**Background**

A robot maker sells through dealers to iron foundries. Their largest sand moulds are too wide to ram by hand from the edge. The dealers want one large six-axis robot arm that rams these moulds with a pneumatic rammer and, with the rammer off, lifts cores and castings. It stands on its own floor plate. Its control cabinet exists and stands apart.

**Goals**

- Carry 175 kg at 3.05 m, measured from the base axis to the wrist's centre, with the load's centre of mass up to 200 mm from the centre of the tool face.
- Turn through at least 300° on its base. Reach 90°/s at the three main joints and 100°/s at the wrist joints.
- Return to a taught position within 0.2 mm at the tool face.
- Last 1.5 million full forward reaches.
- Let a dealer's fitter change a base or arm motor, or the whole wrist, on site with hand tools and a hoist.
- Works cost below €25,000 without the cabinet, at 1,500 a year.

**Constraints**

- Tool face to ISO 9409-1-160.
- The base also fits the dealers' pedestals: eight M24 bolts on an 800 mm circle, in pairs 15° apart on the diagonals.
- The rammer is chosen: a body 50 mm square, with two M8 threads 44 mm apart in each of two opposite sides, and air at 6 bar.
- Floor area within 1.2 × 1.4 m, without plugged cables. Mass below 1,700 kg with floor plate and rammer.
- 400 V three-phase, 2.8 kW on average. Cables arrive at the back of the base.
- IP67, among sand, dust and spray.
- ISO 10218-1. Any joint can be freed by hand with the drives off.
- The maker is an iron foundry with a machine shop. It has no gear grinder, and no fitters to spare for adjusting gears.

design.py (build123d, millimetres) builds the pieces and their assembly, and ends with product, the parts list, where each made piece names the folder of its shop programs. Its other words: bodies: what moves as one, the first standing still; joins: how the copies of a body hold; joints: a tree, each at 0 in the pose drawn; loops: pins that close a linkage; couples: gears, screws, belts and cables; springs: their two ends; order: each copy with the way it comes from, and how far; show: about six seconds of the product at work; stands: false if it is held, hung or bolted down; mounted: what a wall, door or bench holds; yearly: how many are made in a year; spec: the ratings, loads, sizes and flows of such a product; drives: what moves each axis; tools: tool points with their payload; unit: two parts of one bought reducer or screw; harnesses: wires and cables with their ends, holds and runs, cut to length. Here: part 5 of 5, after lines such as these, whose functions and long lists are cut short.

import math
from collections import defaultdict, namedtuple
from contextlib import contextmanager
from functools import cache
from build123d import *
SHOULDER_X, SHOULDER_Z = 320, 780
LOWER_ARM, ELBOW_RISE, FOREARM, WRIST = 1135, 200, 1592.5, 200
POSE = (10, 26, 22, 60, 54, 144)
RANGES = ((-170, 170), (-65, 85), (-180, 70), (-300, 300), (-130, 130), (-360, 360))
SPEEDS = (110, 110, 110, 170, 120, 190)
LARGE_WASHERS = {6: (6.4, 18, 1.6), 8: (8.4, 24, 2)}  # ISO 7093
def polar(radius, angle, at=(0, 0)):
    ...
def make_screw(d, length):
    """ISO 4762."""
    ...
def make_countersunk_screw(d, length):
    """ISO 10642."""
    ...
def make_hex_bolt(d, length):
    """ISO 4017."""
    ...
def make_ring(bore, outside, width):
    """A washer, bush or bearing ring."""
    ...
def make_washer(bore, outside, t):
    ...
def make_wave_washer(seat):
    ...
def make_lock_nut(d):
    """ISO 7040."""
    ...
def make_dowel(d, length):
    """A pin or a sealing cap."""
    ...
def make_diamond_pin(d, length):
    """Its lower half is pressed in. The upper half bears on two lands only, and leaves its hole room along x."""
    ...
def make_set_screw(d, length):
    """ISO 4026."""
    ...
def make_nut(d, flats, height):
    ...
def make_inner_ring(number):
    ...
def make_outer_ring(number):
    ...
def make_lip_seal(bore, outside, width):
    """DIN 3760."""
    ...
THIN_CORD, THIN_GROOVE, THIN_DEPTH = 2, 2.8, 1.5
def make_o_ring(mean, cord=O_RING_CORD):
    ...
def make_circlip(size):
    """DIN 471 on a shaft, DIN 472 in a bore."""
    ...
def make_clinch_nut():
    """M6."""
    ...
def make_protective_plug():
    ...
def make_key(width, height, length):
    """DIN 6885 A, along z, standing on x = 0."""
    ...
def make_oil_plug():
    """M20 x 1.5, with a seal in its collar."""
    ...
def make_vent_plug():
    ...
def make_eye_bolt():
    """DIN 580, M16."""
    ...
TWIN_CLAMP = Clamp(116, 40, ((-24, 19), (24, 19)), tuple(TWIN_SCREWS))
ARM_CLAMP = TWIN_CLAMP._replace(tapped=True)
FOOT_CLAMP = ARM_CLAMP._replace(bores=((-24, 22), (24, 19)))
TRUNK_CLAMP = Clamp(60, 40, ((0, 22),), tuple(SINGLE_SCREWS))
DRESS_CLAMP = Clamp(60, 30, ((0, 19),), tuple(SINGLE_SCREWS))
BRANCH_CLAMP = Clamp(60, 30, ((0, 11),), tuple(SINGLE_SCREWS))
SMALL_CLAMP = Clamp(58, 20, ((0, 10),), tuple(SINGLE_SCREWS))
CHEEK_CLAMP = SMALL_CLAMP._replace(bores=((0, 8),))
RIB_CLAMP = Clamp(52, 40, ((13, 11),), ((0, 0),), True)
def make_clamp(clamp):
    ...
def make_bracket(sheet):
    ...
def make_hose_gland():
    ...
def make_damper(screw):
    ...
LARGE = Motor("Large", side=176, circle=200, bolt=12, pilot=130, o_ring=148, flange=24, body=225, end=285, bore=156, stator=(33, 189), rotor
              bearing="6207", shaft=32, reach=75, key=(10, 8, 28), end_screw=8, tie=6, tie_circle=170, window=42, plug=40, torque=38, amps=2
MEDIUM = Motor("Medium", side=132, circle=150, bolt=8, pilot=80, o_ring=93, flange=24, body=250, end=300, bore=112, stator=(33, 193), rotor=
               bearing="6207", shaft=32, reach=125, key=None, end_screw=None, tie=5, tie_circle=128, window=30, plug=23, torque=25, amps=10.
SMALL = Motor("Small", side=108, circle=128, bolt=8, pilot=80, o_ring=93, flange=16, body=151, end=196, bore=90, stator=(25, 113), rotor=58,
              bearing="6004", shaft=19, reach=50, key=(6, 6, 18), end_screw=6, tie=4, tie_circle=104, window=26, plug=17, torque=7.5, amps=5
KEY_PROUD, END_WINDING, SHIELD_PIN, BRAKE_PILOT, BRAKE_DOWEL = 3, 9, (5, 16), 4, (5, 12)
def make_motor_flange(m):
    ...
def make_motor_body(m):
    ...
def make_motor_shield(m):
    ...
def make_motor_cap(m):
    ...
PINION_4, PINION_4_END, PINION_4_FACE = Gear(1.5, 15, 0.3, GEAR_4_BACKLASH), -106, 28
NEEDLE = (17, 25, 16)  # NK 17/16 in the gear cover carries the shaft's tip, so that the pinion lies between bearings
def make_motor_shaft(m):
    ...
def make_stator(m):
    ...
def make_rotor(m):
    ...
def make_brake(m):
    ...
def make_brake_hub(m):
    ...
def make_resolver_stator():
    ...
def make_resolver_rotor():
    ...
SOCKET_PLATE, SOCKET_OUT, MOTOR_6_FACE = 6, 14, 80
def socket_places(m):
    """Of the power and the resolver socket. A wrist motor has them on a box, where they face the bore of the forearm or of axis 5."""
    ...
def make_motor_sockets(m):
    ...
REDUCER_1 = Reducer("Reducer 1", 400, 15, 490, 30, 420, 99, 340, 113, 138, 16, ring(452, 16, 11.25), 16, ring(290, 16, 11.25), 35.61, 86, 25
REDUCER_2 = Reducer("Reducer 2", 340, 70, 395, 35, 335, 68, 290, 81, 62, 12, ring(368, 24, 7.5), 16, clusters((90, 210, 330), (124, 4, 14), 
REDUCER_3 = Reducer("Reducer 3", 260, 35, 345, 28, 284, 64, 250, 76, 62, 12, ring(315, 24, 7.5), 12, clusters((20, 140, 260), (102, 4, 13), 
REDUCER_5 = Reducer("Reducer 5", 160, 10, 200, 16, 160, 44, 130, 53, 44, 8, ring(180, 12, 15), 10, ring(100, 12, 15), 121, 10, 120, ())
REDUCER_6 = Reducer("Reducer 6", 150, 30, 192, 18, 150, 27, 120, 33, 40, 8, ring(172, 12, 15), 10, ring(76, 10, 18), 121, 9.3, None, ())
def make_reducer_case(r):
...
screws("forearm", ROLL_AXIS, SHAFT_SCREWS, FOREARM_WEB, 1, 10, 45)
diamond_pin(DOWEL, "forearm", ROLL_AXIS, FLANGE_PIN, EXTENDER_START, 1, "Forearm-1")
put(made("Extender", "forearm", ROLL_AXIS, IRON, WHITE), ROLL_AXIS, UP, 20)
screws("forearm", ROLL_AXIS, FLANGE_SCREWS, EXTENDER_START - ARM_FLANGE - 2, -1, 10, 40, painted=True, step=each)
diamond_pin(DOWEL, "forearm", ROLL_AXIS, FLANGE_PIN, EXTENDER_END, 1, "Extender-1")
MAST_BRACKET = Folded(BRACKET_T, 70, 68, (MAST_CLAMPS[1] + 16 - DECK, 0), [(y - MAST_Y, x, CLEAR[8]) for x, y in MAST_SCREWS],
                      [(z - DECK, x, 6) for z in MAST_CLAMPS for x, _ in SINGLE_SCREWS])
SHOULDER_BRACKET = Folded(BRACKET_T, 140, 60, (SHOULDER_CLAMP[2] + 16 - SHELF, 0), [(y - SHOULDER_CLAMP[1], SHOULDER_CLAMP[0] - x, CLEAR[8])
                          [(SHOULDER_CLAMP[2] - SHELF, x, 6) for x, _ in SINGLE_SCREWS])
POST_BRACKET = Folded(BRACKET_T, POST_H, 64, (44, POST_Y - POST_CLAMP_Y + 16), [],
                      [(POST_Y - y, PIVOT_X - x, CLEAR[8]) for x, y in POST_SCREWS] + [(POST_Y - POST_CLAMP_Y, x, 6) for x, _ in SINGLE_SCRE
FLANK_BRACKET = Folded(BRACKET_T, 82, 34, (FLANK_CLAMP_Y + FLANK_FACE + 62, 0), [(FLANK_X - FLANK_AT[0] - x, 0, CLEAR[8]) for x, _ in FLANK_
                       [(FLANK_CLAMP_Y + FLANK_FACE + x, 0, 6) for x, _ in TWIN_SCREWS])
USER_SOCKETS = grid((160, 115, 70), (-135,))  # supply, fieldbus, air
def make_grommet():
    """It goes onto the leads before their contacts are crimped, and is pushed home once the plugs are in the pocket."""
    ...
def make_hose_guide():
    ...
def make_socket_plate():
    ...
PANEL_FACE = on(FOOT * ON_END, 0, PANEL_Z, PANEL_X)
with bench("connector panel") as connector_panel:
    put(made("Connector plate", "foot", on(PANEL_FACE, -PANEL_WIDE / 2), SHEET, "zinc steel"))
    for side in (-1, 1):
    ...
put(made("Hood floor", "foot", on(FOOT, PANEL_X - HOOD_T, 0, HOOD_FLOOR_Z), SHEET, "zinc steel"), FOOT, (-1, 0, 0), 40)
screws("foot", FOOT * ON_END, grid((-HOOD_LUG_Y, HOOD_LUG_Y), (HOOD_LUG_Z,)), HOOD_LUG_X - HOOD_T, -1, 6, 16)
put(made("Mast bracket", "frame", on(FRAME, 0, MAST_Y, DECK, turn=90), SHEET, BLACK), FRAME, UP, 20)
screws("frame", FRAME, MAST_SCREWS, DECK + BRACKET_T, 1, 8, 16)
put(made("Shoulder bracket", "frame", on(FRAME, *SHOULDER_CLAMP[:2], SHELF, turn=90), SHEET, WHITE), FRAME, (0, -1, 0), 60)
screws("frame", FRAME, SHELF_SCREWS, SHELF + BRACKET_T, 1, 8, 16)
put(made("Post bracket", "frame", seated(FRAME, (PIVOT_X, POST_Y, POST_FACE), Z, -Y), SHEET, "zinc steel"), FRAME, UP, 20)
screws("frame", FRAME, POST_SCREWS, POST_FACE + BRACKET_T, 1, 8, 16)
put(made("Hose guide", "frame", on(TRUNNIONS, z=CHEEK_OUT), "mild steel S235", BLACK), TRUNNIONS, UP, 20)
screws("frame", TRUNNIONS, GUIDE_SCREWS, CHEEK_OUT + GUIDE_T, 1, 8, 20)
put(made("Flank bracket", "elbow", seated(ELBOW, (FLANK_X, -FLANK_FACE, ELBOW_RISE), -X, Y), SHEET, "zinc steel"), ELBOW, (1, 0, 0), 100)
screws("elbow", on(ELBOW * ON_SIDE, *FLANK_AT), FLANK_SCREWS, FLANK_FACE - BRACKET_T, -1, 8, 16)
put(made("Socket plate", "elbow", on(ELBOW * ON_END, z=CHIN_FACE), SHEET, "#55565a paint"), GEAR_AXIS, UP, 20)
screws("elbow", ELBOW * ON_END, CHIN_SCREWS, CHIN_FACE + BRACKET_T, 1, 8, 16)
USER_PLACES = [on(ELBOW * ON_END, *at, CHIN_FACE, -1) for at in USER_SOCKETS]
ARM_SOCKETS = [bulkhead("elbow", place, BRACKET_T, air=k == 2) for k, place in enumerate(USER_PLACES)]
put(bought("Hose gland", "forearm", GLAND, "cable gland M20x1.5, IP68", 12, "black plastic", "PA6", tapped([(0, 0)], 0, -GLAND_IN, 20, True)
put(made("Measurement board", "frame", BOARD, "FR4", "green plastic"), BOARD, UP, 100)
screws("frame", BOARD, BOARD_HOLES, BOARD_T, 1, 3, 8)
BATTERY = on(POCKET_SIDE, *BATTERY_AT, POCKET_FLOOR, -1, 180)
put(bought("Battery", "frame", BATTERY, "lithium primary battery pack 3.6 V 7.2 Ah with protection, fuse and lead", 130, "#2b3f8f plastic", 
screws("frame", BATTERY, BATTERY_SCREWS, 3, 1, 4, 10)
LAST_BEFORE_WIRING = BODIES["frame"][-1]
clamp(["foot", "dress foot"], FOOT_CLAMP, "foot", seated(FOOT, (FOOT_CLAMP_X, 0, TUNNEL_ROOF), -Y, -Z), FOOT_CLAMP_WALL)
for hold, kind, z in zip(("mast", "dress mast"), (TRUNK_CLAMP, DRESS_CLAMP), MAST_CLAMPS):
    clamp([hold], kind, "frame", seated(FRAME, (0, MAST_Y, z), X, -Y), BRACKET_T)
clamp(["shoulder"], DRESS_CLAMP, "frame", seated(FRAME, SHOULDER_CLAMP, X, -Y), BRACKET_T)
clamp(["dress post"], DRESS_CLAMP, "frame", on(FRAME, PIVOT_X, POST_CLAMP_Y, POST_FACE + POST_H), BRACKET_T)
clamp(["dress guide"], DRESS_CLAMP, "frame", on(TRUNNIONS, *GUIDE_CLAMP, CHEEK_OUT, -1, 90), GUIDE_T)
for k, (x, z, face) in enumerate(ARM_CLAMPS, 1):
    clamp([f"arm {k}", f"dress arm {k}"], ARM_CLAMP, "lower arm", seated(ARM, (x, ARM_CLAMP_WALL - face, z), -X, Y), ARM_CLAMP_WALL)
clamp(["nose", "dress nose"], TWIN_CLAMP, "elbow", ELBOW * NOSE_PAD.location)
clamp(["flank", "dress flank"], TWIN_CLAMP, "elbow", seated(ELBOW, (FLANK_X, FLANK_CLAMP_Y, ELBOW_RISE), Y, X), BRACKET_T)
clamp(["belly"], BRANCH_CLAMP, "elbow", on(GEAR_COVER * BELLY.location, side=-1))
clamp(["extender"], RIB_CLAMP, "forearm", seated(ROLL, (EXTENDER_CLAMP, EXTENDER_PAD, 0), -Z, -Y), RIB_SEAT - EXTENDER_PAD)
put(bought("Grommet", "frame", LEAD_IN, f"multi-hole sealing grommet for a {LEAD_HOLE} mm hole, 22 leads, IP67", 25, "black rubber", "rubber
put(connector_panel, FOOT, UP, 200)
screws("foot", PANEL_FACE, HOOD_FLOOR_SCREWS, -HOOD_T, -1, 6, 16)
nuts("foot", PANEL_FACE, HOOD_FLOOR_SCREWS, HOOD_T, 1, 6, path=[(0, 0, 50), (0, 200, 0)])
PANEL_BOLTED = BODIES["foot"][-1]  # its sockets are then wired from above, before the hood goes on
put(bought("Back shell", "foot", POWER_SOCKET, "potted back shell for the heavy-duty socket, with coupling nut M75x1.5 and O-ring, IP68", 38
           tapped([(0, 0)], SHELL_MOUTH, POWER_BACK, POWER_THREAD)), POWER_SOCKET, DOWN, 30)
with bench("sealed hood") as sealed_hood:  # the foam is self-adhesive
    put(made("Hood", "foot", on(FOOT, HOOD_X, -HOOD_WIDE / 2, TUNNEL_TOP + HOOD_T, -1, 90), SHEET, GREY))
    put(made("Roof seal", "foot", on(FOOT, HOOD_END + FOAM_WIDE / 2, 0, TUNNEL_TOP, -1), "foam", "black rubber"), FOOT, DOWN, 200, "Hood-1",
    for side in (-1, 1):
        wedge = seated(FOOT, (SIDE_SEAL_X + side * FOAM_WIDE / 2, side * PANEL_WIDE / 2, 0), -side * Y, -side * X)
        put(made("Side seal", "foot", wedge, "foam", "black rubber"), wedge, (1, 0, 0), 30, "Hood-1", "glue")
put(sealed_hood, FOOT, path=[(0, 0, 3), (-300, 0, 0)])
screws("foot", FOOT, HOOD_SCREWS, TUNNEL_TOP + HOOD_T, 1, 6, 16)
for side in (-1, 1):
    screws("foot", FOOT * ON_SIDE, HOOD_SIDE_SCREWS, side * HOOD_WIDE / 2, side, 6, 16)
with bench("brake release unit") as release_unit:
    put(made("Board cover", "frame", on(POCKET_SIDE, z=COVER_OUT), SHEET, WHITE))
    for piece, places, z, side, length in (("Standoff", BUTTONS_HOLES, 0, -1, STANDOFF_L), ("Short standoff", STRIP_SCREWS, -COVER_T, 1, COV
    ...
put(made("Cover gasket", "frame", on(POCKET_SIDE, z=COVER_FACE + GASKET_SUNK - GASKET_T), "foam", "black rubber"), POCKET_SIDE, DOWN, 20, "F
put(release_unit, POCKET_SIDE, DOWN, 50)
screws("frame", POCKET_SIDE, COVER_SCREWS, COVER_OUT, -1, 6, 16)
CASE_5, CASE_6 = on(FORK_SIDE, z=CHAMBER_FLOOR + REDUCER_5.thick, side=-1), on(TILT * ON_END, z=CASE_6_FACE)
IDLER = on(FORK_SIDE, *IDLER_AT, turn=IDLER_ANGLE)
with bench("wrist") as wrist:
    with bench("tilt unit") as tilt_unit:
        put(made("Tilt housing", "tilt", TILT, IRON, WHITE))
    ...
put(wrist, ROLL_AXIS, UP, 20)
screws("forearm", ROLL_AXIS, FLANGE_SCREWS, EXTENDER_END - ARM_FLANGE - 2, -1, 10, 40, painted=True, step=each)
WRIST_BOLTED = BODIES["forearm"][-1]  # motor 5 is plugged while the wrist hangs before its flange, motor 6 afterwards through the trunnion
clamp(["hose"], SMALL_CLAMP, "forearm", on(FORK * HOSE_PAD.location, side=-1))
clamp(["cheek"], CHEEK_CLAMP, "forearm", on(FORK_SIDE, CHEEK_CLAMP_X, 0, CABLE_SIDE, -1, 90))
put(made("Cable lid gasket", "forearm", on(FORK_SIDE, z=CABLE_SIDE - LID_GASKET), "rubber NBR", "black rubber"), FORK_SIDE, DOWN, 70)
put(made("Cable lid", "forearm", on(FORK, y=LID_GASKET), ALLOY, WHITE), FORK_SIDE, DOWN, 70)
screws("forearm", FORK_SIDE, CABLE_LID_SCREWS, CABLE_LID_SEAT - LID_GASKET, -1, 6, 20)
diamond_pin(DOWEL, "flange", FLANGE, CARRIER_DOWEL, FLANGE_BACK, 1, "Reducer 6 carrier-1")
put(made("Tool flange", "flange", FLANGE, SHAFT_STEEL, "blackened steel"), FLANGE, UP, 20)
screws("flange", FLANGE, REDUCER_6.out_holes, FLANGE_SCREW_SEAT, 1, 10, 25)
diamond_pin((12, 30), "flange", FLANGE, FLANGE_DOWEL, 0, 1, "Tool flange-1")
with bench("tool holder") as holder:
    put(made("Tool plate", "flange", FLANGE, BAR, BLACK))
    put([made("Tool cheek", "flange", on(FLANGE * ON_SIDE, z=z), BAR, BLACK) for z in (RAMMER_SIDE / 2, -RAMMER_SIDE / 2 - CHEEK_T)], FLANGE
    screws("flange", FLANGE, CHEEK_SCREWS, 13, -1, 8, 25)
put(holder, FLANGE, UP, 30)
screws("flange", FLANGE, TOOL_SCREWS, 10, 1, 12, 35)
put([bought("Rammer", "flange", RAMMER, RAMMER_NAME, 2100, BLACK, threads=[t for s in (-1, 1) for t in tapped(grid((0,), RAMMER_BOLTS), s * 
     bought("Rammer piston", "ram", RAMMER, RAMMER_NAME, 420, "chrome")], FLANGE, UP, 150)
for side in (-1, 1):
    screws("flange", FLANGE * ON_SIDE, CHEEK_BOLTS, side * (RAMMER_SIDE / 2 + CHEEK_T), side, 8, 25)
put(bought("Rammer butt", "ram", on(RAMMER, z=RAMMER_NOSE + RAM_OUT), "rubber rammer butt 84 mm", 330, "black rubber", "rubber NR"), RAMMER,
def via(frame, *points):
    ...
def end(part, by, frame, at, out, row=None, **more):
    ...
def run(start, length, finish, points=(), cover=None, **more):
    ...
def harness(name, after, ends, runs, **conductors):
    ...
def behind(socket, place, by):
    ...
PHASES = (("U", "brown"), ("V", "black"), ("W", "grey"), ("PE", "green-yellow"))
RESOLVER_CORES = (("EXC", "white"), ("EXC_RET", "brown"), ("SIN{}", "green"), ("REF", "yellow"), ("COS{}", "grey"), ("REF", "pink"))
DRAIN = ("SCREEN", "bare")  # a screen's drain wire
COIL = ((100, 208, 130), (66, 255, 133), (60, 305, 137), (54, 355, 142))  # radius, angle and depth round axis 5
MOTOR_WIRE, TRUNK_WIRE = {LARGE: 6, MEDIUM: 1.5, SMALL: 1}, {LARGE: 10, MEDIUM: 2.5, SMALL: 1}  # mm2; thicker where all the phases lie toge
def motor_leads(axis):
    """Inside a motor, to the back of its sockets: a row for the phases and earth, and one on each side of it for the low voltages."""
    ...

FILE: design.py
def robot_harness():
    labelled = {"keyed": "by lead length and label"}
    ends = {"power": end("Power socket-1", "heavy-duty 32", POWER_SOCKET, (0, 0, SHELL_END), DOWN, (1, 0, 0), drawn="Back shell-1", amps=70, mm2=10, after="Back shell-1"),
            "link": behind(BASE_SOCKETS[0], BASE_PLACES[0], "M23 6"),
            "earth": end("Earth stud-1", "ring M6", PANEL_FACE, (*EARTH_AT, HOOD_T), (-1, 0, 0), UP, after=PANEL_BOLTED),
            "foot earth": end("Earth screw-1", "ring M6", FOOT, (*FOOT_EARTH, TUNNEL_ROOF), (-1, 0, 0), DOWN),
            "brakes": {"board": "Brake board-1", "ref": "J1"},
            **{name: {"board": "Measurement board-1", "ref": ref, **labelled} for name, ref in (("board link", "J1"), ("resolvers 1-3", "J3"), ("resolvers 4-6", "J4"))}}
    wire = lambda size, colour: f"{size} mm2 PTFE flex 600 V {colour}"
    wires = [["PE", "power.30", "earth.1", wire(10, "green-yellow")], ["PE", "power.31", "foot earth.1", wire(10, "green-yellow")],
             ["PTC0", "power.28", "motor 1.7", wire(0.5, "white"), 0.01],
             *([net, f"power.{k}", f"brakes.{pin}", wire(0.75, colour), amps]
               for k, pin, net, colour, amps in ((25, 1, "+24V", "red", 0.75), (26, 16, "GND", "blue", 4.5), (27, 8, "RELEASE", "orange", 4.5)))]
    cables = [{"kind": "4x0.25 screened twisted-pair robot cable", "d": 5.3, "from": "link", "to": "board link",
               "cores": [[net, str(k), str(k), colour, 0.3] for k, (net, colour) in enumerate((("+24V", "brown"), ("GND", "white"), ("LINK_A", "green"), ("LINK_B", "yellow"), DRAIN), 1)]}]
    for axis, unit in MOTOR_OF.items():
        m, motor_end, resolver_end = unit["size"], f"motor {axis}", f"resolver {axis}"
        late = {"after": WRIST_BOLTED} if axis == 6 else {}
        for name, by, at in zip((motor_end, resolver_end), (f"M{m.plug} 8", "M12 8"), socket_places(m)):
            ends[name] = end(unit["sockets"], by, unit["place"], (m.side / 2 + SOCKET_OUT, *at), (1, 0, 0), (0, 1, 0), **labelled, **late)
        wires += [[net if net == "PE" else f"{net}{axis}", f"power.{4 * axis - 4 + k}", f"{motor_end}.{k}", wire(TRUNK_WIRE[m], colour), m.amps * (net != "PE")] for k, (net, colour) in enumerate(PHASES, 1)]
        wires += [[f"BRAKE{axis}", f"brakes.{1 + axis}", f"{motor_end}.5", wire(0.5, "red"), 0.75], ["GND", f"brakes.{8 + axis}", f"{motor_end}.6", wire(0.5, "blue"), 0.75],
                  [f"PTC{axis}", f"{motor_end}.8", f"motor {axis + 1}.7" if axis < 6 else "power.29", wire(0.5, "white"), 0.01]]
        cables.append({"kind": "6x0.14 screened twisted-pair robot torsion cable", "d": 4.6, "from": "resolvers 1-3" if axis < 4 else "resolvers 4-6", "to": resolver_end,
                       "cores": [[net.format(axis), str((axis - 1) % 3 * 7 + k), str(k), colour, 0.05] for k, (net, colour) in enumerate((*RESOLVER_CORES, DRAIN), 1)]})
    trunk = [run("power", 200, "foot", cover="sleeve"),
             run("foot", 770, "mast", via(FOOT, (-250, 24, 100), (-130, 24, 50), (-25, 26, 85), (0, 26, 200)), "sleeve"),  # loose in its sleeve, so that each wire takes the twist by itself
             run("mast", 110, "breakout", cover="sleeve"),
             run("breakout", 120, "grommet", via(FRAME, (60, 66, 545)), "sleeve"),
             run("breakout", 665, "shoulder", via(FRAME, (65, -15, 560), (120, -32, 540), (215, -20, 475), (275, -70, 440), (285, -180, 425), (325, -285, 435)), "sleeve"),
             run("shoulder", 950, "arm 1", via(FRAME, (345, -240, 660)) + via(ARM, (30, -190, 20), (45, -200, 300)), "sleeve"),
             run("arm 1", 280, "arm 2", cover="sleeve"),
             run("arm 2", 760, "nose", via(ARM, (5, -270, 1060)) + via(ELBOW, (35, -300, 70), (150, -270, 190)), "sleeve"),
             run("nose", 470, "flank", via(ELBOW, (225, 20, 385), (275, 160, 345)), "sleeve"),
             run("flank", 605, "belly", via(ELBOW, (270, 200, 125), (180, 165, 110), (60, 175, 108), (-35, 205, 102), (-110, 212, 68)), "sleeve"),
             run("belly", 1750, "extender", via(ELBOW, (-305, 185, 70), (-365, 90, 140), (-330, 18, 195), (-245, 10, 200), (250, 10, 200)) + via(ROLL, (700, 25, -5)), "sleeve")]
    coil = [(x, y, z) for r, a, y in COIL for x, z in [polar(r, a)]]
    branches = [run("link", 260, "foot"), run("earth", 350, "foot", via(PANEL_FACE, (70, -45, 40))), run("foot earth", 160, "foot", via(FOOT, (-415, 65, 145))),
                run("breakout", 200, "motor 1", via(FRAME, (70, 50, 635), (55, 108, 668)), "sleeve"),
                run("breakout", 290, "resolver 1", via(FRAME, (85, 55, 630), (65, 132, 668))),
                run("breakout", 600, "motor 2", via(FRAME, (65, 45, 635), (80, 110, 650), (150, 260, 590), (285, 355, 560)), "sleeve"),
                run("breakout", 660, "resolver 2", via(FRAME, (70, 45, 625), (90, 115, 630), (160, 280, 570), (300, 358, 545))),
                run("grommet", 185, "brakes", via(FRAME, (170, 98, 535), (205, 122, 552)), "ties"),
                run("grommet", 285, "board link", via(FRAME, (190, 96, 520), (260, 116, 497), (320, 130, 488))),
                run("grommet", 270, "resolvers 1-3", via(FRAME, (190, 96, 520), (258, 114, 498), (298, 130, 470))),
                run("grommet", 290, "resolvers 4-6", via(FRAME, (190, 96, 520), (258, 112, 492), (298, 130, 442))),
                run("flank", 385, "motor 4", via(ELBOW, (280, 224, 70), (200, 218, -20)), "sleeve"), run("flank", 385, "resolver 4", via(ELBOW, (280, 232, 80), (195, 238, -10))),
                run("flank", 340, "motor 3", via(ELBOW, (290, 260, 70), (240, 335, -5)), "sleeve"), run("flank", 355, "resolver 3", via(ELBOW, (290, 260, 90), (235, 335, 20))),
                run("extender", 220, "motor 5", via(FORK, (-430, -12, -2)), "sleeve"), run("extender", 220, "resolver 5", via(FORK, (-430, 6, -2))),
                run("extender", 395, "cheek", via(FORK, (-440, 50, -8), (-370, 85, 0), (-310, 118, 0), (-250, 127, 0)), "sleeve"),
                run("cheek", 355, "carrier", via(FORK, *coil)),
                run("carrier", 95, "motor 6", via(TILT, (-18, 146, 40), (-22, 148, 20))), run("carrier", 105, "resolver 6", via(TILT, (-20, 146, 40), (-28, 150, 14)))]
    return harness("Robot harness", LAST_BEFORE_WIRING, ends, trunk + branches, wires=wires, cables=cables)


def battery_lead():
    ends = {"cell": end("Battery-1", "lead", BATTERY, (-20, 0, 37), UP, (1, 0, 0), pitch=2), "backup": {"board": "Measurement board-1", "ref": "J2"}}
    return harness("Battery lead", "Measurement board-1", ends, [run("cell", 115, "backup", via(BATTERY, (-22, -20, 52)), "twisted")],
                   wires=[["VBAT", "cell.1", "backup.1", "AWG24 red", 0.01], ["GND", "cell.2", "backup.2", "AWG24 black", 0.01]])


HOSE = {"kind": "blue PU hose 10x7", "d": 10, "colour": "blue"}


def dress_pack():
    ends = {}
    for k, (name, by) in enumerate((("supply", "M23 6"), ("fieldbus", "M23 9"), ("air", "fitting"))):
        ends[f"{name} in"], ends[f"{name} out"] = behind(BASE_SOCKETS[k + 1], BASE_PLACES[k + 1], by), behind(ARM_SOCKETS[k], USER_PLACES[k], by)
    runs = [*(run(f"{name} in", length, "dress foot") for name, length in (("supply", 245), ("fieldbus", 255), ("air", 310))),
            run("dress foot", 1035, "dress mast", via(FOOT, (-250, -24, 100), (-130, -24, 50), (-25, -22, 85), (0, -20, 200)) + via(FRAME, (-5, -14, 470), (-20, 0, 620)), "ties"),
            run("dress mast", 585, "dress post", via(FRAME, (-50, 45, 875), (-200, 45, 872), (-320, -40, 872)), "ties"),
            run("dress post", 735, "dress guide", via(FRAME, (-349, -330, 860), (-320, -440, 780), (-215, -455, 705), (-70, -420, 688)), "ties"),
            run("dress guide", 1090, "dress arm 1", via(FRAME, (200, -380, 670), (290, -280, 680)) + via(ARM, (-20, -185, -20), (-15, -195, 300)), "ties"),
            run("dress arm 1", 280, "dress arm 2", cover="ties"),
            run("dress arm 2", 835, "dress nose", via(ARM, (-30, -285, 1050)) + via(ELBOW, (45, -345, 25), (200, -300, 160)), "ties"),
            run("dress nose", 525, "dress flank", via(ELBOW, (270, 30, 400), (295, 200, 360)), "ties"),
            *(run("dress flank", length, f"{name} out", via(ELBOW, (320, 275, 80), (385 + 18 * k, 235 - 15 * k, -50), (335 + 18 * k, y + 15, z)))
              for k, (name, length, (y, z)) in enumerate(zip(("supply", "fieldbus", "air"), (495, 550, 680), USER_SOCKETS)))]
    cores = lambda amps, *nets: [[net, str(k), str(k), colour, amps] for k, (net, colour) in enumerate(zip(nets, ("brown", "blue", "black", "white")), 1)]
    return harness("Dress pack", LAST_BEFORE_WIRING, ends, runs, cables=[
        {"kind": "4x1.5 red robot cable", "d": 9, "colour": "red", "from": "supply in", "to": "supply out", "cores": cores(4, "US+", "US-", "UA+", "UA-")},
        {"kind": "4x0.5 screened twisted-pair robot cable", "d": 8, "from": "fieldbus in", "to": "fieldbus out", "cores": cores(0.5, "BUS+", "BUS-", "CAN_L", "CAN_H")},
        {**HOSE, "from": "air in", "to": "air out"}])


def tool_hose():
    ends = {"union": end(ARM_SOCKETS[2], "fitting", USER_PLACES[2], (0, 0, BULKHEAD_OUT), UP),
            "rammer": end("Rammer-1", "fitting", RAMMER, (-RAMMER_SIDE / 2 - 16, 0, RAMMER_INLET), (-1, 0, 0))}
    coil = [(x, 135 - 22 * k, z) for k in range(7) for x, z in [polar(90, -90 - 90 * k, (-145, -65))]]  # the slack for axis 6
    runs = [run("union", 2090, "gland", via(ELBOW, (-60, 70, -160), (-230, 55, -150), (-370, 35, -70), (-425, 10, 50), (-385, -5, 160), (-280, -10, 198), (-150, -10, 200), (250, -10, 200))
                + via(ROLL, (600, -10, 10), (700, -15, 5), (765, -38, 0))),
            run("gland", 560, "hose", via(ROLL, (910, -148, -25), (1000, -142, -85), (1150, -115, -125), (1265, -70, -115))),
            run("hose", 1520, "rammer", via(FORK, (-270, 130, -135), (-120, 220, -200)) + via(RAMMER, *coil))]
    return harness("Tool hose", None, ends, runs, cables=[{**HOSE, "from": "union", "to": "rammer"}])


HARNESSES = [robot_harness(), battery_lead(), dress_pack(), tool_hose(), *(leads for axis in MOTOR_OF for leads in motor_leads(axis))]

if __name__ == "__main__":
    assembly = Compound(children=[
        PLACES["Floor plate"][0] * make_floor_plate(),  # Floor plate-1
        *[place * make_floor_anchor() for place in PLACES["Floor anchor"]],  # Floor anchor
        PLACES["Reducer 1 case"][0] * make_reducer_case(REDUCER_1),  # Reducer 1 case-1
        PLACES["Reducer 1 carrier"][0] * make_reducer_carrier(REDUCER_1),  # Reducer 1 carrier-1
        PLACES["Reducer 1 input gear"][0] * make_reducer_input(REDUCER_1),  # Reducer 1 input gear-1
        PLACES["O-ring 403x3"][0] * make_o_ring(406),  # O-ring 403x3-1
        PLACES["O-ring 247x3"][0] * make_o_ring(250),  # O-ring 247x3-1
        PLACES["Axis 1 wheel"][0] * make_wheel_1(),  # Axis 1 wheel-1
        *[place * make_screw(8, 40) for place in PLACES["Screw M8x40"]],  # Screw M8x40
        PLACES["Frame"][0] * make_frame(),  # Frame-1
        *[place * make_screw(16, 50) for place in PLACES["Painted screw M16x50"]],  # Painted screw M16x50
        PLACES["Foot"][0] * make_foot(),  # Foot-1
        PLACES["Stop pin"][0] * make_stop_pin(),  # Stop pin-1
        *[place * make_screw(16, 60) for place in PLACES["Screw M16x60"]],  # Screw M16x60
        *[place * make_oil_plug() for place in PLACES["Oil plug"]],  # Oil plug
        PLACES["Earth screw"][0] * make_screw(6, 12),  # Earth screw-1
        PLACES["Lip seal 130x160x12"][0] * make_lip_seal(130, 160, 12),  # Lip seal 130x160x12-1
        *[place * make_ring(25, 44, 4) for place in PLACES["Foot washer"]],  # Foot washer
        *[place * make_hex_bolt(24, 70) for place in PLACES["Foot bolt"]],  # Foot bolt
        *[place * make_eye_bolt() for place in PLACES["Eye bolt"]],  # Eye bolt
        *[place * make_protective_plug() for place in PLACES["Protective plug"]],  # Protective plug
        PLACES["Cable sleeve"][0] * make_cable_sleeve(),  # Cable sleeve-1
        PLACES["O-ring 127x2"][0] * make_o_ring(129, THIN_CORD),  # O-ring 127x2-1
        *[place * make_motor_shaft(LARGE) for place in PLACES["Large motor shaft"]],  # Large motor shaft
        *[place * make_rotor(LARGE) for place in PLACES["Large motor rotor"]],  # Large motor rotor
        *[place * make_inner_ring("6207") for place in PLACES["Bearing 6207 inner ring"]],  # Bearing 6207 inner ring
        *[place * make_outer_ring("6207") for place in PLACES["Bearing 6207 outer ring"]],  # Bearing 6207 outer ring
        *[place * make_motor_flange(LARGE) for place in PLACES["Large motor flange"]],  # Large motor flange
        *[place * make_lip_seal(35, 62, 7) for place in PLACES["Lip seal 35x62x7"]],  # Lip seal 35x62x7
        *[place * make_o_ring(155, THIN_CORD) for place in PLACES["O-ring 153x2"]],  # O-ring 153x2
        *[place * make_motor_body(LARGE) for place in PLACES["Large motor body"]],  # Large motor body
        *[place * make_stator(LARGE) for place in PLACES["Large motor stator"]],  # Large motor stator
        *[place * make_wave_washer(72) for place in PLACES["Wave washer 72"]],  # Wave washer 72
        *[place * make_motor_shield(LARGE) for place in PLACES["Large motor shield"]],  # Large motor shield
        *[place * make_dowel(*SHIELD_PIN) for place in PLACES["Shield pin"]],  # Shield pin
        *[place * make_screw(4, 8) for place in PLACES["Motor earth screw"]],  # Motor earth screw
        *[place * make_diamond_pin(*BRAKE_DOWEL) for place in PLACES["Diamond pin 5x12"]],  # Diamond pin 5x12
        *[place * make_brake(LARGE) for place in PLACES["Large motor brake"]],  # Large motor brake
        *[place * make_brake_hub(LARGE) for place in PLACES["Large motor brake hub"]],  # Large motor brake hub
        *[place * make_screw(6, 50) for place in PLACES["Screw M6x50"]],  # Screw M6x50
        *[place * make_resolver_rotor() for place in PLACES["Resolver rotor"]],  # Resolver rotor
        *[place * make_resolver_stator() for place in PLACES["Resolver stator"]],  # Resolver stator
        *[place * make_motor_cap(LARGE) for place in PLACES["Large motor cap"]],  # Large motor cap
        *[place * make_o_ring(157, THIN_CORD) for place in PLACES["O-ring 155x2"]],  # O-ring 155x2
        *[place * make_screw(6, 270) for place in PLACES["Tie bolt M6x270"]],  # Tie bolt M6x270
        *[place * make_o_ring(47, THIN_CORD) for place in PLACES["O-ring 45x2"]],  # O-ring 45x2
        *[place * make_motor_sockets(LARGE) for place in PLACES["Large motor sockets"]],  # Large motor sockets
        *[place * make_screw(4, 14) for place in PLACES["Screw M4x14"]],  # Screw M4x14
        *[place * make_o_ring(148) for place in PLACES["O-ring 145x3"]],  # O-ring 145x3
        *[place * make_key(10, 8, 28) for place in PLACES["Key 10x8x28"]],  # Key 10x8x28
        PLACES["Axis 1 pinion"][0] * make_pinion_1(),  # Axis 1 pinion-1
        PLACES["Large washer M8"][0] * make_washer(*LARGE_WASHERS[8]),  # Large washer M8-1
        *[place * make_screw(8, 20) for place in PLACES["Screw M8x20"]],  # Screw M8x20
        *[place * make_screw(12, 40) for place in PLACES["Screw M12x40"]],  # Screw M12x40
        PLACES["Reducer 2 case"][0] * make_reducer_case(REDUCER_2),  # Reducer 2 case-1
        PLACES["Reducer 2 carrier"][0] * make_reducer_carrier(REDUCER_2),  # Reducer 2 carrier-1
        PLACES["Reducer 2 input gear"][0] * make_reducer_input(REDUCER_2),  # Reducer 2 input gear-1
        PLACES["O-ring 343x3"][0] * make_o_ring(346),  # O-ring 343x3-1
        *[place * make_o_ring(128) for place in PLACES["O-ring 125x3"]],  # O-ring 125x3
        *[place * make_screw(12, 55) for place in PLACES["Screw M12x55"]],  # Screw M12x55
        PLACES["Lower arm"][0] * make_lower_arm(),  # Lower arm-1
        PLACES["Access plug"][0] * make_access_plug(),  # Access plug-1
        *[place * make_damper(8) for place in PLACES["Damper M8"]],  # Damper M8
        PLACES["Elbow damper"][0] * make_elbow_damper(),  # Elbow damper-1
        *[place * make_washer(*LARGE_WASHERS[6]) for place in PLACES["Large washer M6"]],  # Large washer M6
        *[place * make_screw(6, 20) for place in PLACES["Screw M6x20"]],  # Screw M6x20
        PLACES["Buffer"][0] * make_buffer(),  # Buffer-1
        PLACES["Rod guide"][0] * make_rod_guide(),  # Rod guide-1
        *[place * make_ring(*BUSH_SOLD) for place in PLACES["Bush"]],  # Bush
        PLACES["Balancer housing"][0] * make_balancer_housing(),  # Balancer housing-1
        PLACES["Guide set screw"][0] * make_set_screw(8, 25),  # Guide set screw-1
        PLACES["Outer spring"][0] * make_spring(SPRINGS["Outer spring"]),  # Outer spring-1
        PLACES["Middle spring"][0] * make_spring(SPRINGS["Middle spring"]),  # Middle spring-1
        PLACES["Inner spring"][0] * make_spring(SPRINGS["Inner spring"]),  # Inner spring-1
        PLACES["Piston rod"][0] * make_piston_rod(),  # Piston rod-1
        PLACES["Piston"][0] * make_piston(),  # Piston-1
        *[place * make_screw(12, 45) for place in PLACES["Screw M12x45"]],  # Screw M12x45
        PLACES["Rear plate"][0] * make_rear_plate(),  # Rear plate-1
        *[place * make_screw(12, 35) for place in PLACES["Screw M12x35"]],  # Screw M12x35
        PLACES["Rod wiper"][0] * make_rod_wiper(),  # Rod wiper-1
        *[place * make_vent_plug() for place in PLACES["Vent plug"]],  # Vent plug
        PLACES["O-ring 280x3"][0] * make_o_ring(283),  # O-ring 280x3-1
        PLACES["End cap gasket"][0] * make_end_cap_gasket(),  # End cap gasket-1
        PLACES["End cap"][0] * make_end_cap(),  # End cap-1
        *[place * make_screw(6, 16) for place in PLACES["Screw M6x16"]],  # Screw M6x16
        PLACES["Rod end"][0] * make_rod_end(),  # Rod end-1
        PLACES["Rod end ball"][0] * make_ring(EYE_BORE, 47, EYE_WIDE),  # Rod end ball-1
        *[place * make_trunnion_pin() for place in PLACES["Trunnion pin"]],  # Trunnion pin
        *[place * make_screw(10, 30) for place in PLACES["Painted screw M10x30"]],  # Painted screw M10x30
        PLACES["Eye pin"][0] * make_eye_pin(),  # Eye pin-1
        PLACES["End washer"][0] * make_washer(13.5, 44, 4),  # End washer-1
        PLACES["Screw M12x20"][0] * make_screw(12, 20),  # Screw M12x20-1
        PLACES["Elbow housing"][0] * make_elbow_housing(),  # Elbow housing-1
        PLACES["Reducer 3 case"][0] * make_reducer_case(REDUCER_3),  # Reducer 3 case-1
        PLACES["Reducer 3 carrier"][0] * make_reducer_carrier(REDUCER_3),  # Reducer 3 carrier-1
        PLACES["Reducer 3 input gear"][0] * make_reducer_input(REDUCER_3),  # Reducer 3 input gear-1
        PLACES["O-ring 263x3"][0] * make_o_ring(266),  # O-ring 263x3-1
        *[place * make_screw(12, 50) for place in PLACES["Screw M12x50"]],  # Screw M12x50
        *[place * make_set_screw(10, 12) for place in PLACES["Port screw"]],  # Port screw
        PLACES["Hollow shaft"][0] * make_hollow_shaft(),  # Hollow shaft-1
        PLACES["Bearing 32930 inner ring"][0] * make_inner_ring("32930"),  # Bearing 32930 inner ring-1
        PLACES["Bearing 32930 outer ring"][0] * make_outer_ring("32930"),  # Bearing 32930 outer ring-1
        PLACES["Lip seal 170x215x16"][0] * make_lip_seal(170, 215, 16),  # Lip seal 170x215x16-1
        PLACES["Bearing 32020 inner ring"][0] * make_inner_ring("32020"),  # Bearing 32020 inner ring-1
        PLACES["Bearing 32020 outer ring"][0] * make_outer_ring("32020"),  # Bearing 32020 outer ring-1
        *[place * make_inner_ring("NJ2205") for place in PLACES["Bearing NJ2205 inner ring"]],  # Bearing NJ2205 inner ring
        *[place * make_outer_ring("NJ2205") for place in PLACES["Bearing NJ2205 outer ring"]],  # Bearing NJ2205 outer ring
        PLACES["Preload shim"][0] * make_washer(*PRELOAD_SHIM),  # Preload shim-1
        PLACES["Axis 4 wheel"][0] * make_wheel_4(),  # Axis 4 wheel-1
        *[place * make_screw(8, 50) for place in PLACES["Screw M8x50"]],  # Screw M8x50
        *[place * make_ring(*SPRING_PIN) for place in PLACES["Roll pin"]],  # Roll pin
        PLACES["Cable tube"][0] * make_cable_tube(),  # Cable tube-1
        PLACES["Step shaft"][0] * make_step_shaft(),  # Step shaft-1
        PLACES["Step wheel"][0] * make_step_wheel(),  # Step wheel-1
        PLACES["Gear cover gasket"][0] * make_gear_cover_gasket(),  # Gear cover gasket-1

        PLACES["Dowel 8x20"][0] * make_dowel(*DOWEL),  # Dowel 8x20-1
        *[place * make_diamond_pin(*DOWEL) for place in PLACES["Diamond pin 8x20"]],  # Diamond pin 8x20
        PLACES["Gear cover"][0] * make_gear_cover(),  # Gear cover-1
        PLACES["Lip seal 65x85x10"][0] * make_lip_seal(65, 85, 10),  # Lip seal 65x85x10-1
        *[place * make_screw(8, 60) for place in PLACES["Painted screw M8x60"]],  # Painted screw M8x60
        PLACES["Needle bearing"][0] * make_ring(NEEDLE[0] + 0.03, *NEEDLE[1:]),  # Needle bearing-1
        PLACES["Medium motor shaft"][0] * make_motor_shaft(MEDIUM),  # Medium motor shaft-1
        PLACES["Medium motor rotor"][0] * make_rotor(MEDIUM),  # Medium motor rotor-1
        PLACES["Medium motor flange"][0] * make_motor_flange(MEDIUM),  # Medium motor flange-1
        PLACES["O-ring 109x2"][0] * make_o_ring(111, THIN_CORD),  # O-ring 109x2-1
        PLACES["Medium motor body"][0] * make_motor_body(MEDIUM),  # Medium motor body-1
        PLACES["Medium motor stator"][0] * make_stator(MEDIUM),  # Medium motor stator-1
        PLACES["Medium motor shield"][0] * make_motor_shield(MEDIUM),  # Medium motor shield-1
        PLACES["Medium motor brake"][0] * make_brake(MEDIUM),  # Medium motor brake-1
        PLACES["Medium motor brake hub"][0] * make_brake_hub(MEDIUM),  # Medium motor brake hub-1
        *[place * make_screw(5, 40) for place in PLACES["Screw M5x40"]],  # Screw M5x40
        PLACES["Medium motor cap"][0] * make_motor_cap(MEDIUM),  # Medium motor cap-1
        PLACES["O-ring 111x2"][0] * make_o_ring(113, THIN_CORD),  # O-ring 111x2-1
        *[place * make_screw(5, 280) for place in PLACES["Tie bolt M5x280"]],  # Tie bolt M5x280
        PLACES["O-ring 33x2"][0] * make_o_ring(35, THIN_CORD),  # O-ring 33x2-1
        PLACES["Medium motor sockets"][0] * make_motor_sockets(MEDIUM),  # Medium motor sockets-1
        *[place * make_screw(8, 35) for place in PLACES["Screw M8x35"]],  # Screw M8x35
        *[place * make_screw(8, 30) for place in PLACES["Screw M8x30"]],  # Screw M8x30
        PLACES["Forearm"][0] * make_forearm(),  # Forearm-1
        *[place * make_screw(10, 45) for place in PLACES["Screw M10x45"]],  # Screw M10x45
        PLACES["Extender"][0] * make_extender(),  # Extender-1
        *[place * make_screw(10, 40) for place in PLACES["Painted screw M10x40"]],  # Painted screw M10x40
        PLACES["Connector plate"][0] * make_connector_plate(),  # Connector plate-1
        *[place * make_clinch_nut() for place in PLACES["Clinch nut"]],  # Clinch nut
        PLACES["Power socket"][0] * make_power_socket(),  # Power socket-1
        *[place * make_screw(5, 16) for place in PLACES["Screw M5x16"]],  # Screw M5x16
        *[place * make_lock_nut(5) for place in PLACES["Lock nut M5"]],  # Lock nut M5
        *[place * make_round_socket() for place in PLACES["Round socket"]],  # Round socket
        *[place * make_nut(20, 24, 5) for place in PLACES["Bulkhead nut"]],  # Bulkhead nut
        *[place * make_air_union() for place in PLACES["Air union"]],  # Air union
        PLACES["Earth stud"][0] * make_screw(6, 14),  # Earth stud-1
        PLACES["Earth nut"][0] * make_nut(6, 10, 5.2),  # Earth nut-1
        PLACES["Hood floor"][0] * make_hood_floor(),  # Hood floor-1
        PLACES["Mast bracket"][0] * make_bracket(MAST_BRACKET),  # Mast bracket-1
        *[place * make_screw(8, 16) for place in PLACES["Screw M8x16"]],  # Screw M8x16
        PLACES["Shoulder bracket"][0] * make_bracket(SHOULDER_BRACKET),  # Shoulder bracket-1
        PLACES["Post bracket"][0] * make_bracket(POST_BRACKET),  # Post bracket-1
        PLACES["Hose guide"][0] * make_hose_guide(),  # Hose guide-1
        PLACES["Flank bracket"][0] * make_bracket(FLANK_BRACKET),  # Flank bracket-1
        PLACES["Socket plate"][0] * make_socket_plate(),  # Socket plate-1
        PLACES["Hose gland"][0] * make_hose_gland(),  # Hose gland-1
        PLACES["Measurement board"][0] * make_measurement_board(),  # Measurement board-1
        *[place * make_screw(3, 8) for place in PLACES["Screw M3x8"]],  # Screw M3x8
        PLACES["Battery"][0] * make_battery(),  # Battery-1
        *[place * make_screw(4, 10) for place in PLACES["Screw M4x10"]],  # Screw M4x10
        PLACES["Foot clamp"][0] * make_clamp(FOOT_CLAMP),  # Foot clamp-1
        *[place * make_screw(6, 55) for place in PLACES["Painted screw M6x55"]],  # Painted screw M6x55
        PLACES["Trunk clamp"][0] * make_clamp(TRUNK_CLAMP),  # Trunk clamp-1
        *[place * make_screw(6, 45) for place in PLACES["Screw M6x45"]],  # Screw M6x45
        *[place * make_clamp(DRESS_CLAMP) for place in PLACES["Dress clamp"]],  # Dress clamp
        *[place * make_screw(6, 35) for place in PLACES["Screw M6x35"]],  # Screw M6x35
        *[place * make_clamp(ARM_CLAMP) for place in PLACES["Arm clamp"]],  # Arm clamp
        *[place * make_screw(6, 70) for place in PLACES["Painted screw M6x70"]],  # Painted screw M6x70
        *[place * make_clamp(TWIN_CLAMP) for place in PLACES["Twin clamp"]],  # Twin clamp
        PLACES["Branch clamp"][0] * make_clamp(BRANCH_CLAMP),  # Branch clamp-1
        *[place * make_screw(6, 40) for place in PLACES["Screw M6x40"]],  # Screw M6x40
        PLACES["Rib clamp"][0] * make_clamp(RIB_CLAMP),  # Rib clamp-1
        PLACES["Painted screw M6x80"][0] * make_screw(6, 80),  # Painted screw M6x80-1
        PLACES["Grommet"][0] * make_grommet(),  # Grommet-1
        *[place * make_lock_nut(6) for place in PLACES["Lock nut M6"]],  # Lock nut M6
        PLACES["Back shell"][0] * make_back_shell(),  # Back shell-1
        PLACES["Hood"][0] * make_hood(),  # Hood-1
        PLACES["Roof seal"][0] * make_roof_seal(),  # Roof seal-1
        *[place * make_side_seal() for place in PLACES["Side seal"]],  # Side seal
        PLACES["Board cover"][0] * make_board_cover(),  # Board cover-1
        *[place * make_standoff(STANDOFF_L) for place in PLACES["Standoff"]],  # Standoff
        *[place * make_standoff(COVER_T + STRIP_T) for place in PLACES["Short standoff"]],  # Short standoff
        PLACES["Brake board"][0] * make_brake_board(),  # Brake board-1
        PLACES["Button strip"][0] * make_button_strip(),  # Button strip-1
        PLACES["Button frame"][0] * make_button_frame(),  # Button frame-1
        PLACES["Cover gasket"][0] * make_cover_gasket(),  # Cover gasket-1
        PLACES["Tilt housing"][0] * make_tilt_housing(),  # Tilt housing-1
        PLACES["Sealing cap 25"][0] * make_dowel(25, CAP_T),  # Sealing cap 25-1
        PLACES["Reducer 6 case"][0] * make_reducer_case(REDUCER_6),  # Reducer 6 case-1
        PLACES["Reducer 6 carrier"][0] * make_reducer_carrier(REDUCER_6),  # Reducer 6 carrier-1
        PLACES["Reducer 6 input gear"][0] * make_reducer_input(REDUCER_6),  # Reducer 6 input gear-1
        PLACES["O-ring 153x3"][0] * make_o_ring(156),  # O-ring 153x3-1
        PLACES["Sealing cap 40"][0] * make_dowel(40, CAP_T),  # Sealing cap 40-1
        *[place * make_motor_shaft(SMALL) for place in PLACES["Small motor shaft"]],  # Small motor shaft
        *[place * make_rotor(SMALL) for place in PLACES["Small motor rotor"]],  # Small motor rotor
        *[place * make_inner_ring("6004") for place in PLACES["Bearing 6004 inner ring"]],  # Bearing 6004 inner ring
        *[place * make_outer_ring("6004") for place in PLACES["Bearing 6004 outer ring"]],  # Bearing 6004 outer ring
        *[place * make_motor_flange(SMALL) for place in PLACES["Small motor flange"]],  # Small motor flange
        *[place * make_lip_seal(20, 32, 7) for place in PLACES["Lip seal 20x32x7"]],  # Lip seal 20x32x7
        *[place * make_o_ring(89, THIN_CORD) for place in PLACES["O-ring 87x2"]],  # O-ring 87x2
        *[place * make_motor_body(SMALL) for place in PLACES["Small motor body"]],  # Small motor body
        *[place * make_stator(SMALL) for place in PLACES["Small motor stator"]],  # Small motor stator
        *[place * make_wave_washer(42) for place in PLACES["Wave washer 42"]],  # Wave washer 42
        *[place * make_motor_shield(SMALL) for place in PLACES["Small motor shield"]],  # Small motor shield
        *[place * make_brake(SMALL) for place in PLACES["Small motor brake"]],  # Small motor brake
        *[place * make_brake_hub(SMALL) for place in PLACES["Small motor brake hub"]],  # Small motor brake hub
        *[place * make_screw(4, 35) for place in PLACES["Screw M4x35"]],  # Screw M4x35
        *[place * make_motor_cap(SMALL) for place in PLACES["Small motor cap"]],  # Small motor cap
        *[place * make_o_ring(91, THIN_CORD) for place in PLACES["O-ring 89x2"]],  # O-ring 89x2
        *[place * make_screw(4, 180) for place in PLACES["Tie bolt M4x180"]],  # Tie bolt M4x180
        *[place * make_o_ring(31, THIN_CORD) for place in PLACES["O-ring 29x2"]],  # O-ring 29x2
        *[place * make_motor_sockets(SMALL) for place in PLACES["Small motor sockets"]],  # Small motor sockets
        *[place * make_o_ring(93) for place in PLACES["O-ring 90x3"]],  # O-ring 90x3
        *[place * make_key(6, 6, 18) for place in PLACES["Key 6x6x18"]],  # Key 6x6x18
        *[place * make_screw(8, 25) for place in PLACES["Screw M8x25"]],  # Screw M8x25
        PLACES["Wrist housing"][0] * make_wrist_housing(),  # Wrist housing-1
        PLACES["Reducer 5 case"][0] * make_reducer_case(REDUCER_5),  # Reducer 5 case-1
        PLACES["Reducer 5 carrier"][0] * make_reducer_carrier(REDUCER_5),  # Reducer 5 carrier-1
        PLACES["Reducer 5 input gear"][0] * make_reducer_input(REDUCER_5),  # Reducer 5 input gear-1
        PLACES["O-ring 163x3"][0] * make_o_ring(166),  # O-ring 163x3-1
        PLACES["O-ring 117x3"][0] * make_o_ring(120),  # O-ring 117x3-1
        *[place * make_screw(10, 65) for place in PLACES["Screw M10x65"]],  # Screw M10x65
        PLACES["Bearing 61817 inner ring"][0] * make_inner_ring("61817"),  # Bearing 61817 inner ring-1
        PLACES["Bearing 61817 outer ring"][0] * make_outer_ring("61817"),  # Bearing 61817 outer ring-1
        PLACES["Wrist trunnion"][0] * make_wrist_trunnion(),  # Wrist trunnion-1
        *[place * make_countersunk_screw(5, 40) for place in PLACES["Countersunk screw M5x40"]],  # Countersunk screw M5x40
        PLACES["Cable carrier"][0] * make_bracket(CABLE_CARRIER),  # Cable carrier-1
        PLACES["Key 8x7x14"][0] * make_key(8, 7, 14),  # Key 8x7x14-1
        PLACES["Axis 5 wheel"][0] * make_wheel_5(),  # Axis 5 wheel-1
        PLACES["Idler pin"][0] * make_idler_pin(),  # Idler pin-1
        PLACES["Idler"][0] * make_idler(),  # Idler-1
        PLACES["Bearing 6204 inner ring"][0] * make_inner_ring("6204"),  # Bearing 6204 inner ring-1
        PLACES["Bearing 6204 outer ring"][0] * make_outer_ring("6204"),  # Bearing 6204 outer ring-1
        PLACES["Circlip 47"][0] * make_circlip(47),  # Circlip 47-1
        *[place * make_circlip(20) for place in PLACES["Circlip 20"]],  # Circlip 20
        *[place * make_circlip(35) for place in PLACES["Circlip 35"]],  # Circlip 35
        *[place * make_circlip(42) for place in PLACES["Circlip 42"]],  # Circlip 42
        *[place * make_circlip(72) for place in PLACES["Circlip 72"]],  # Circlip 72
        PLACES["Axis 5 pinion"][0] * make_pinion_5(),  # Axis 5 pinion-1
        PLACES["Gear lid gasket"][0] * make_gear_lid_gasket(),  # Gear lid gasket-1
        PLACES["Gear lid"][0] * make_gear_lid(),  # Gear lid-1
        PLACES["Small clamp"][0] * make_clamp(SMALL_CLAMP),  # Small clamp-1
        *[place * make_screw(6, 30) for place in PLACES["Screw M6x30"]],  # Screw M6x30
        PLACES["Cheek clamp"][0] * make_clamp(CHEEK_CLAMP),  # Cheek clamp-1
        PLACES["Cable lid gasket"][0] * make_cable_lid_gasket(),  # Cable lid gasket-1
        PLACES["Cable lid"][0] * make_cable_lid(),  # Cable lid-1
        PLACES["Tool flange"][0] * make_tool_flange(),  # Tool flange-1
        *[place * make_screw(10, 25) for place in PLACES["Screw M10x25"]],  # Screw M10x25
        PLACES["Diamond pin 12x30"][0] * make_diamond_pin(12, 30),  # Diamond pin 12x30-1
        PLACES["Tool plate"][0] * make_tool_plate(),  # Tool plate-1
        *[place * make_tool_cheek() for place in PLACES["Tool cheek"]],  # Tool cheek
        PLACES["Rammer"][0] * make_rammer(),  # Rammer-1
        PLACES["Rammer piston"][0] * make_rammer_piston(),  # Rammer piston-1
        PLACES["Rammer butt"][0] * make_rammer_butt(),  # Rammer butt-1
    ])


def hinge(name, fixed, moving, frame, axis=UP, **more):
    return {"name": name, "type": "hinge", "on": fixed, "moves": moving, "at": point(frame, 0, 0, 0), "axis": way(frame, *axis), **more}


LINKS = ("foot", "frame", "lower arm", "elbow", "forearm", "tilt", "flange")
AXES = ((on(FRAME, z=FRAME_FACE - 50), UP), (on(SHOULDER), DOWN), (CASE_3, DOWN), (on(GEAR_AXIS, z=FRONT_BEARING_X), UP), (CASE_5, UP), (CASE_6, UP))
# Rated and peak torque at the joint: motor x ratio x efficiency, or the reducer's limit where that is lower.
# Weight and payload ask 5.1 kNm of axis 3 and, less the balancer, 6.7 kNm of axis 2 at most (7.2 with the load 300 beyond the flange).
TORQUES = ((3100, 7800), (7300, 17500), (6000, 12200), (1190, 2800), (1160, 3000), (720, 1900))
ROD_AT_REST = EYE_NEAREST - ROD_OUT


def pose(reach, across, height):
    """Joint values that shift the rammer by so much, and keep it upright."""
    centre = (FOOT.inverse() * FORK).position + Vector(reach, across, height)
    swing = math.degrees(math.atan2(centre.Y, centre.X))
    out, up, forearm = math.hypot(centre.X, centre.Y) - SHOULDER_X, centre.Z - SHOULDER_Z, math.hypot(FOREARM, ELBOW_RISE)
    span = math.hypot(out, up)
    lean = 90 - math.degrees(math.atan2(up, out) + math.acos((LOWER_ARM ** 2 + span ** 2 - forearm ** 2) / (2 * LOWER_ARM * span)))
    fold = 90 + math.degrees(math.atan2(ELBOW_RISE, FOREARM) - math.acos((LOWER_ARM ** 2 + forearm ** 2 - span ** 2) / (2 * LOWER_ARM * forearm)))
    hand = (FOOT * Rot(0, 0, swing) * Rot(0, lean + fold, 0)).inverse() * FLANGE
    x, y, z = way(hand, *UP)
    roll, bend = math.degrees(math.atan2(y, -z)), math.degrees(math.acos(x))
    _, y, z = way((Rot(roll, 0, 0) * Rot(0, bend, 0)).inverse() * hand, 1, 0, 0)
    angles = (swing, lean, fold, roll, bend, math.degrees(math.atan2(z, y)))
    return {f"axis {k + 1}": round((a - POSE[k] + 180) % 360 - 180, 1) for k, a in enumerate(angles)}


BLOWS = [{"move": {"ram": stroke}, "seconds": 0.12} for stroke in (-RAM_OUT, RAM_STROKE - RAM_OUT) * 2]
PARKED = {f"axis {k + 1}": angle - POSE[k] for k, angle in enumerate((75, -20, 5, -30, -45, 0))}

product = {
    "name": "Six-axis industrial robot, 175 kg at 3.05 m, with sand rammer",
    "yearly": 1500,
    "pieces": PIECES,
    "bodies": dict(BODIES),
    "joins": JOINS,
    "joints": [
        *(hinge(f"axis {k + 1}", LINKS[k], LINKS[k + 1], *AXES[k], range=[end - POSE[k] for end in RANGES[k]]) for k in range(6)),
        *(hinge(f"motor {axis}", m["body"], f"rotor {axis}", on(m["place"], z=m["size"].flange)) for axis, m in MOTOR_OF.items()),
        hinge("wheel 1", "frame", "wheel 1", on(FRAME, z=FRAME_FACE)),
        hinge("step gear", "elbow", "step gear", on(STEP, z=GEAR_FLOOR)),
        hinge("wheel 5", "forearm", "wheel 5", CASE_5),
        hinge("idler", "forearm", "idler", on(IDLER, z=IDLER_BEARING), DOWN),
        hinge("balancer", "frame", "balancer", TRUNNIONS, range=[-28, 12]),
        {"name": "rod", "type": "slide", "on": "balancer", "moves": "rod", "at": point(BALANCER, 0, 0, BALANCER_NOSE), "axis": way(BALANCER, *UP),
         "range": [round(BALANCER_REAR - ROD_OUT - PISTON_BACK, 1), round(ROD_AT_REST + STROKE, 1)]},
        {"name": "ram", "type": "slide", "on": "flange", "moves": "ram", "at": point(RAMMER, 0, 0, RAMMER_NOSE), "axis": way(RAMMER, *UP), "range": [-RAM_OUT, RAM_STROKE - RAM_OUT]}],
    "loops": [{"between": ["rod", "lower arm"], "at": point(EYE, 0, 0, 0), "axis": way(EYE, 0, 1, 0)}],

    "couples": [
        {"follows": "wheel 1", "drive": "axis 1", "ratio": -REDUCER_1.ratio, "between": ["Reducer 1 input gear-1", "Reducer 1 carrier-1"], "unit": True},
        {"follows": "motor 1", "drive": "wheel 1", "ratio": -WHEEL_1.teeth / PINION_1.teeth, "between": ["Axis 1 pinion-1", "Axis 1 wheel-1"]},
        {"follows": "motor 2", "drive": "axis 2", "ratio": REDUCER_2.ratio, "between": ["Reducer 2 input gear-1", "Reducer 2 carrier-1"], "unit": True},
        {"follows": "motor 3", "drive": "axis 3", "ratio": -REDUCER_3.ratio, "between": ["Reducer 3 input gear-1", "Reducer 3 carrier-1"], "unit": True},
        {"follows": "step gear", "drive": "axis 4", "ratio": -WHEEL_4.teeth / STEP_PINION.teeth, "between": ["Step shaft-1", "Axis 4 wheel-1"]},
        {"follows": "motor 4", "drive": "step gear", "ratio": -STEP_WHEEL.teeth / PINION_4.teeth, "between": [MOTOR_OF[4]["shaft"], "Step wheel-1"]},
        {"follows": "wheel 5", "drive": "axis 5", "ratio": REDUCER_5.ratio, "between": ["Reducer 5 input gear-1", "Reducer 5 carrier-1"], "unit": True},
        {"follows": "idler", "drive": "wheel 5", "ratio": -WHEEL_5.teeth / IDLER_5.teeth, "between": ["Idler-1", "Axis 5 wheel-1"]},
        {"follows": "motor 5", "drive": "idler", "ratio": -IDLER_5.teeth / PINION_5.teeth, "between": ["Axis 5 pinion-1", "Idler-1"]},
        {"follows": "motor 6", "drive": "axis 6", "ratio": -REDUCER_6.ratio, "between": ["Reducer 6 input gear-1", "Reducer 6 carrier-1"], "unit": True}],
    "springs": [{"copy": f"{name}-1", "from": ["balancer", point(SPRING_FOOT, 0, 0, 0)], "to": ["rod", point(SPRING_FOOT, 0, 0, SPRING_FITTED - spring.step)]}
                for name, spring in SPRINGS.items()],
    "drives": [*({"joint": f"axis {k + 1}", "by": MOTOR_OF[k + 1]["by"], "rated": rated, "peak": peak, "speed": SPEEDS[k], "brake": True} for k, (rated, peak) in enumerate(TORQUES)),
               {"joint": "ram", "by": ["Rammer-1", "Rammer piston-1"], "rated": 200, "peak": 228, "speed": 1500}],
    "tools": [{"on": "Tool flange-1", "at": point(FLANGE, 0, 0, 0), "payload_kg": 175}],
    "harnesses": HARNESSES,
    "order": BENCHES[0],
    "show": [*BLOWS, {"move": pose(-150, -500, 500), "seconds": 0.9}, {"move": pose(250, -1000, 0), "seconds": 0.9}, *BLOWS,
             {"move": pose(-450, -700, 0), "seconds": 0.9}, *BLOWS, {"move": PARKED, "seconds": 1.6}, {"move": pose(0, 0, 0), "seconds": 1.4}],
    "stands": False,
    "mounted": ["Floor plate-1", *FLOOR_ANCHORS],
    # 1270 kg of robot, 200 kg of plate and anchors, 6 kg of tool
    "spec": {"grams": 1476000, "volts": 400, "watts": 2800, "ip": 67, "mates": [["Tool flange-1", "PCD 160"]]},
}
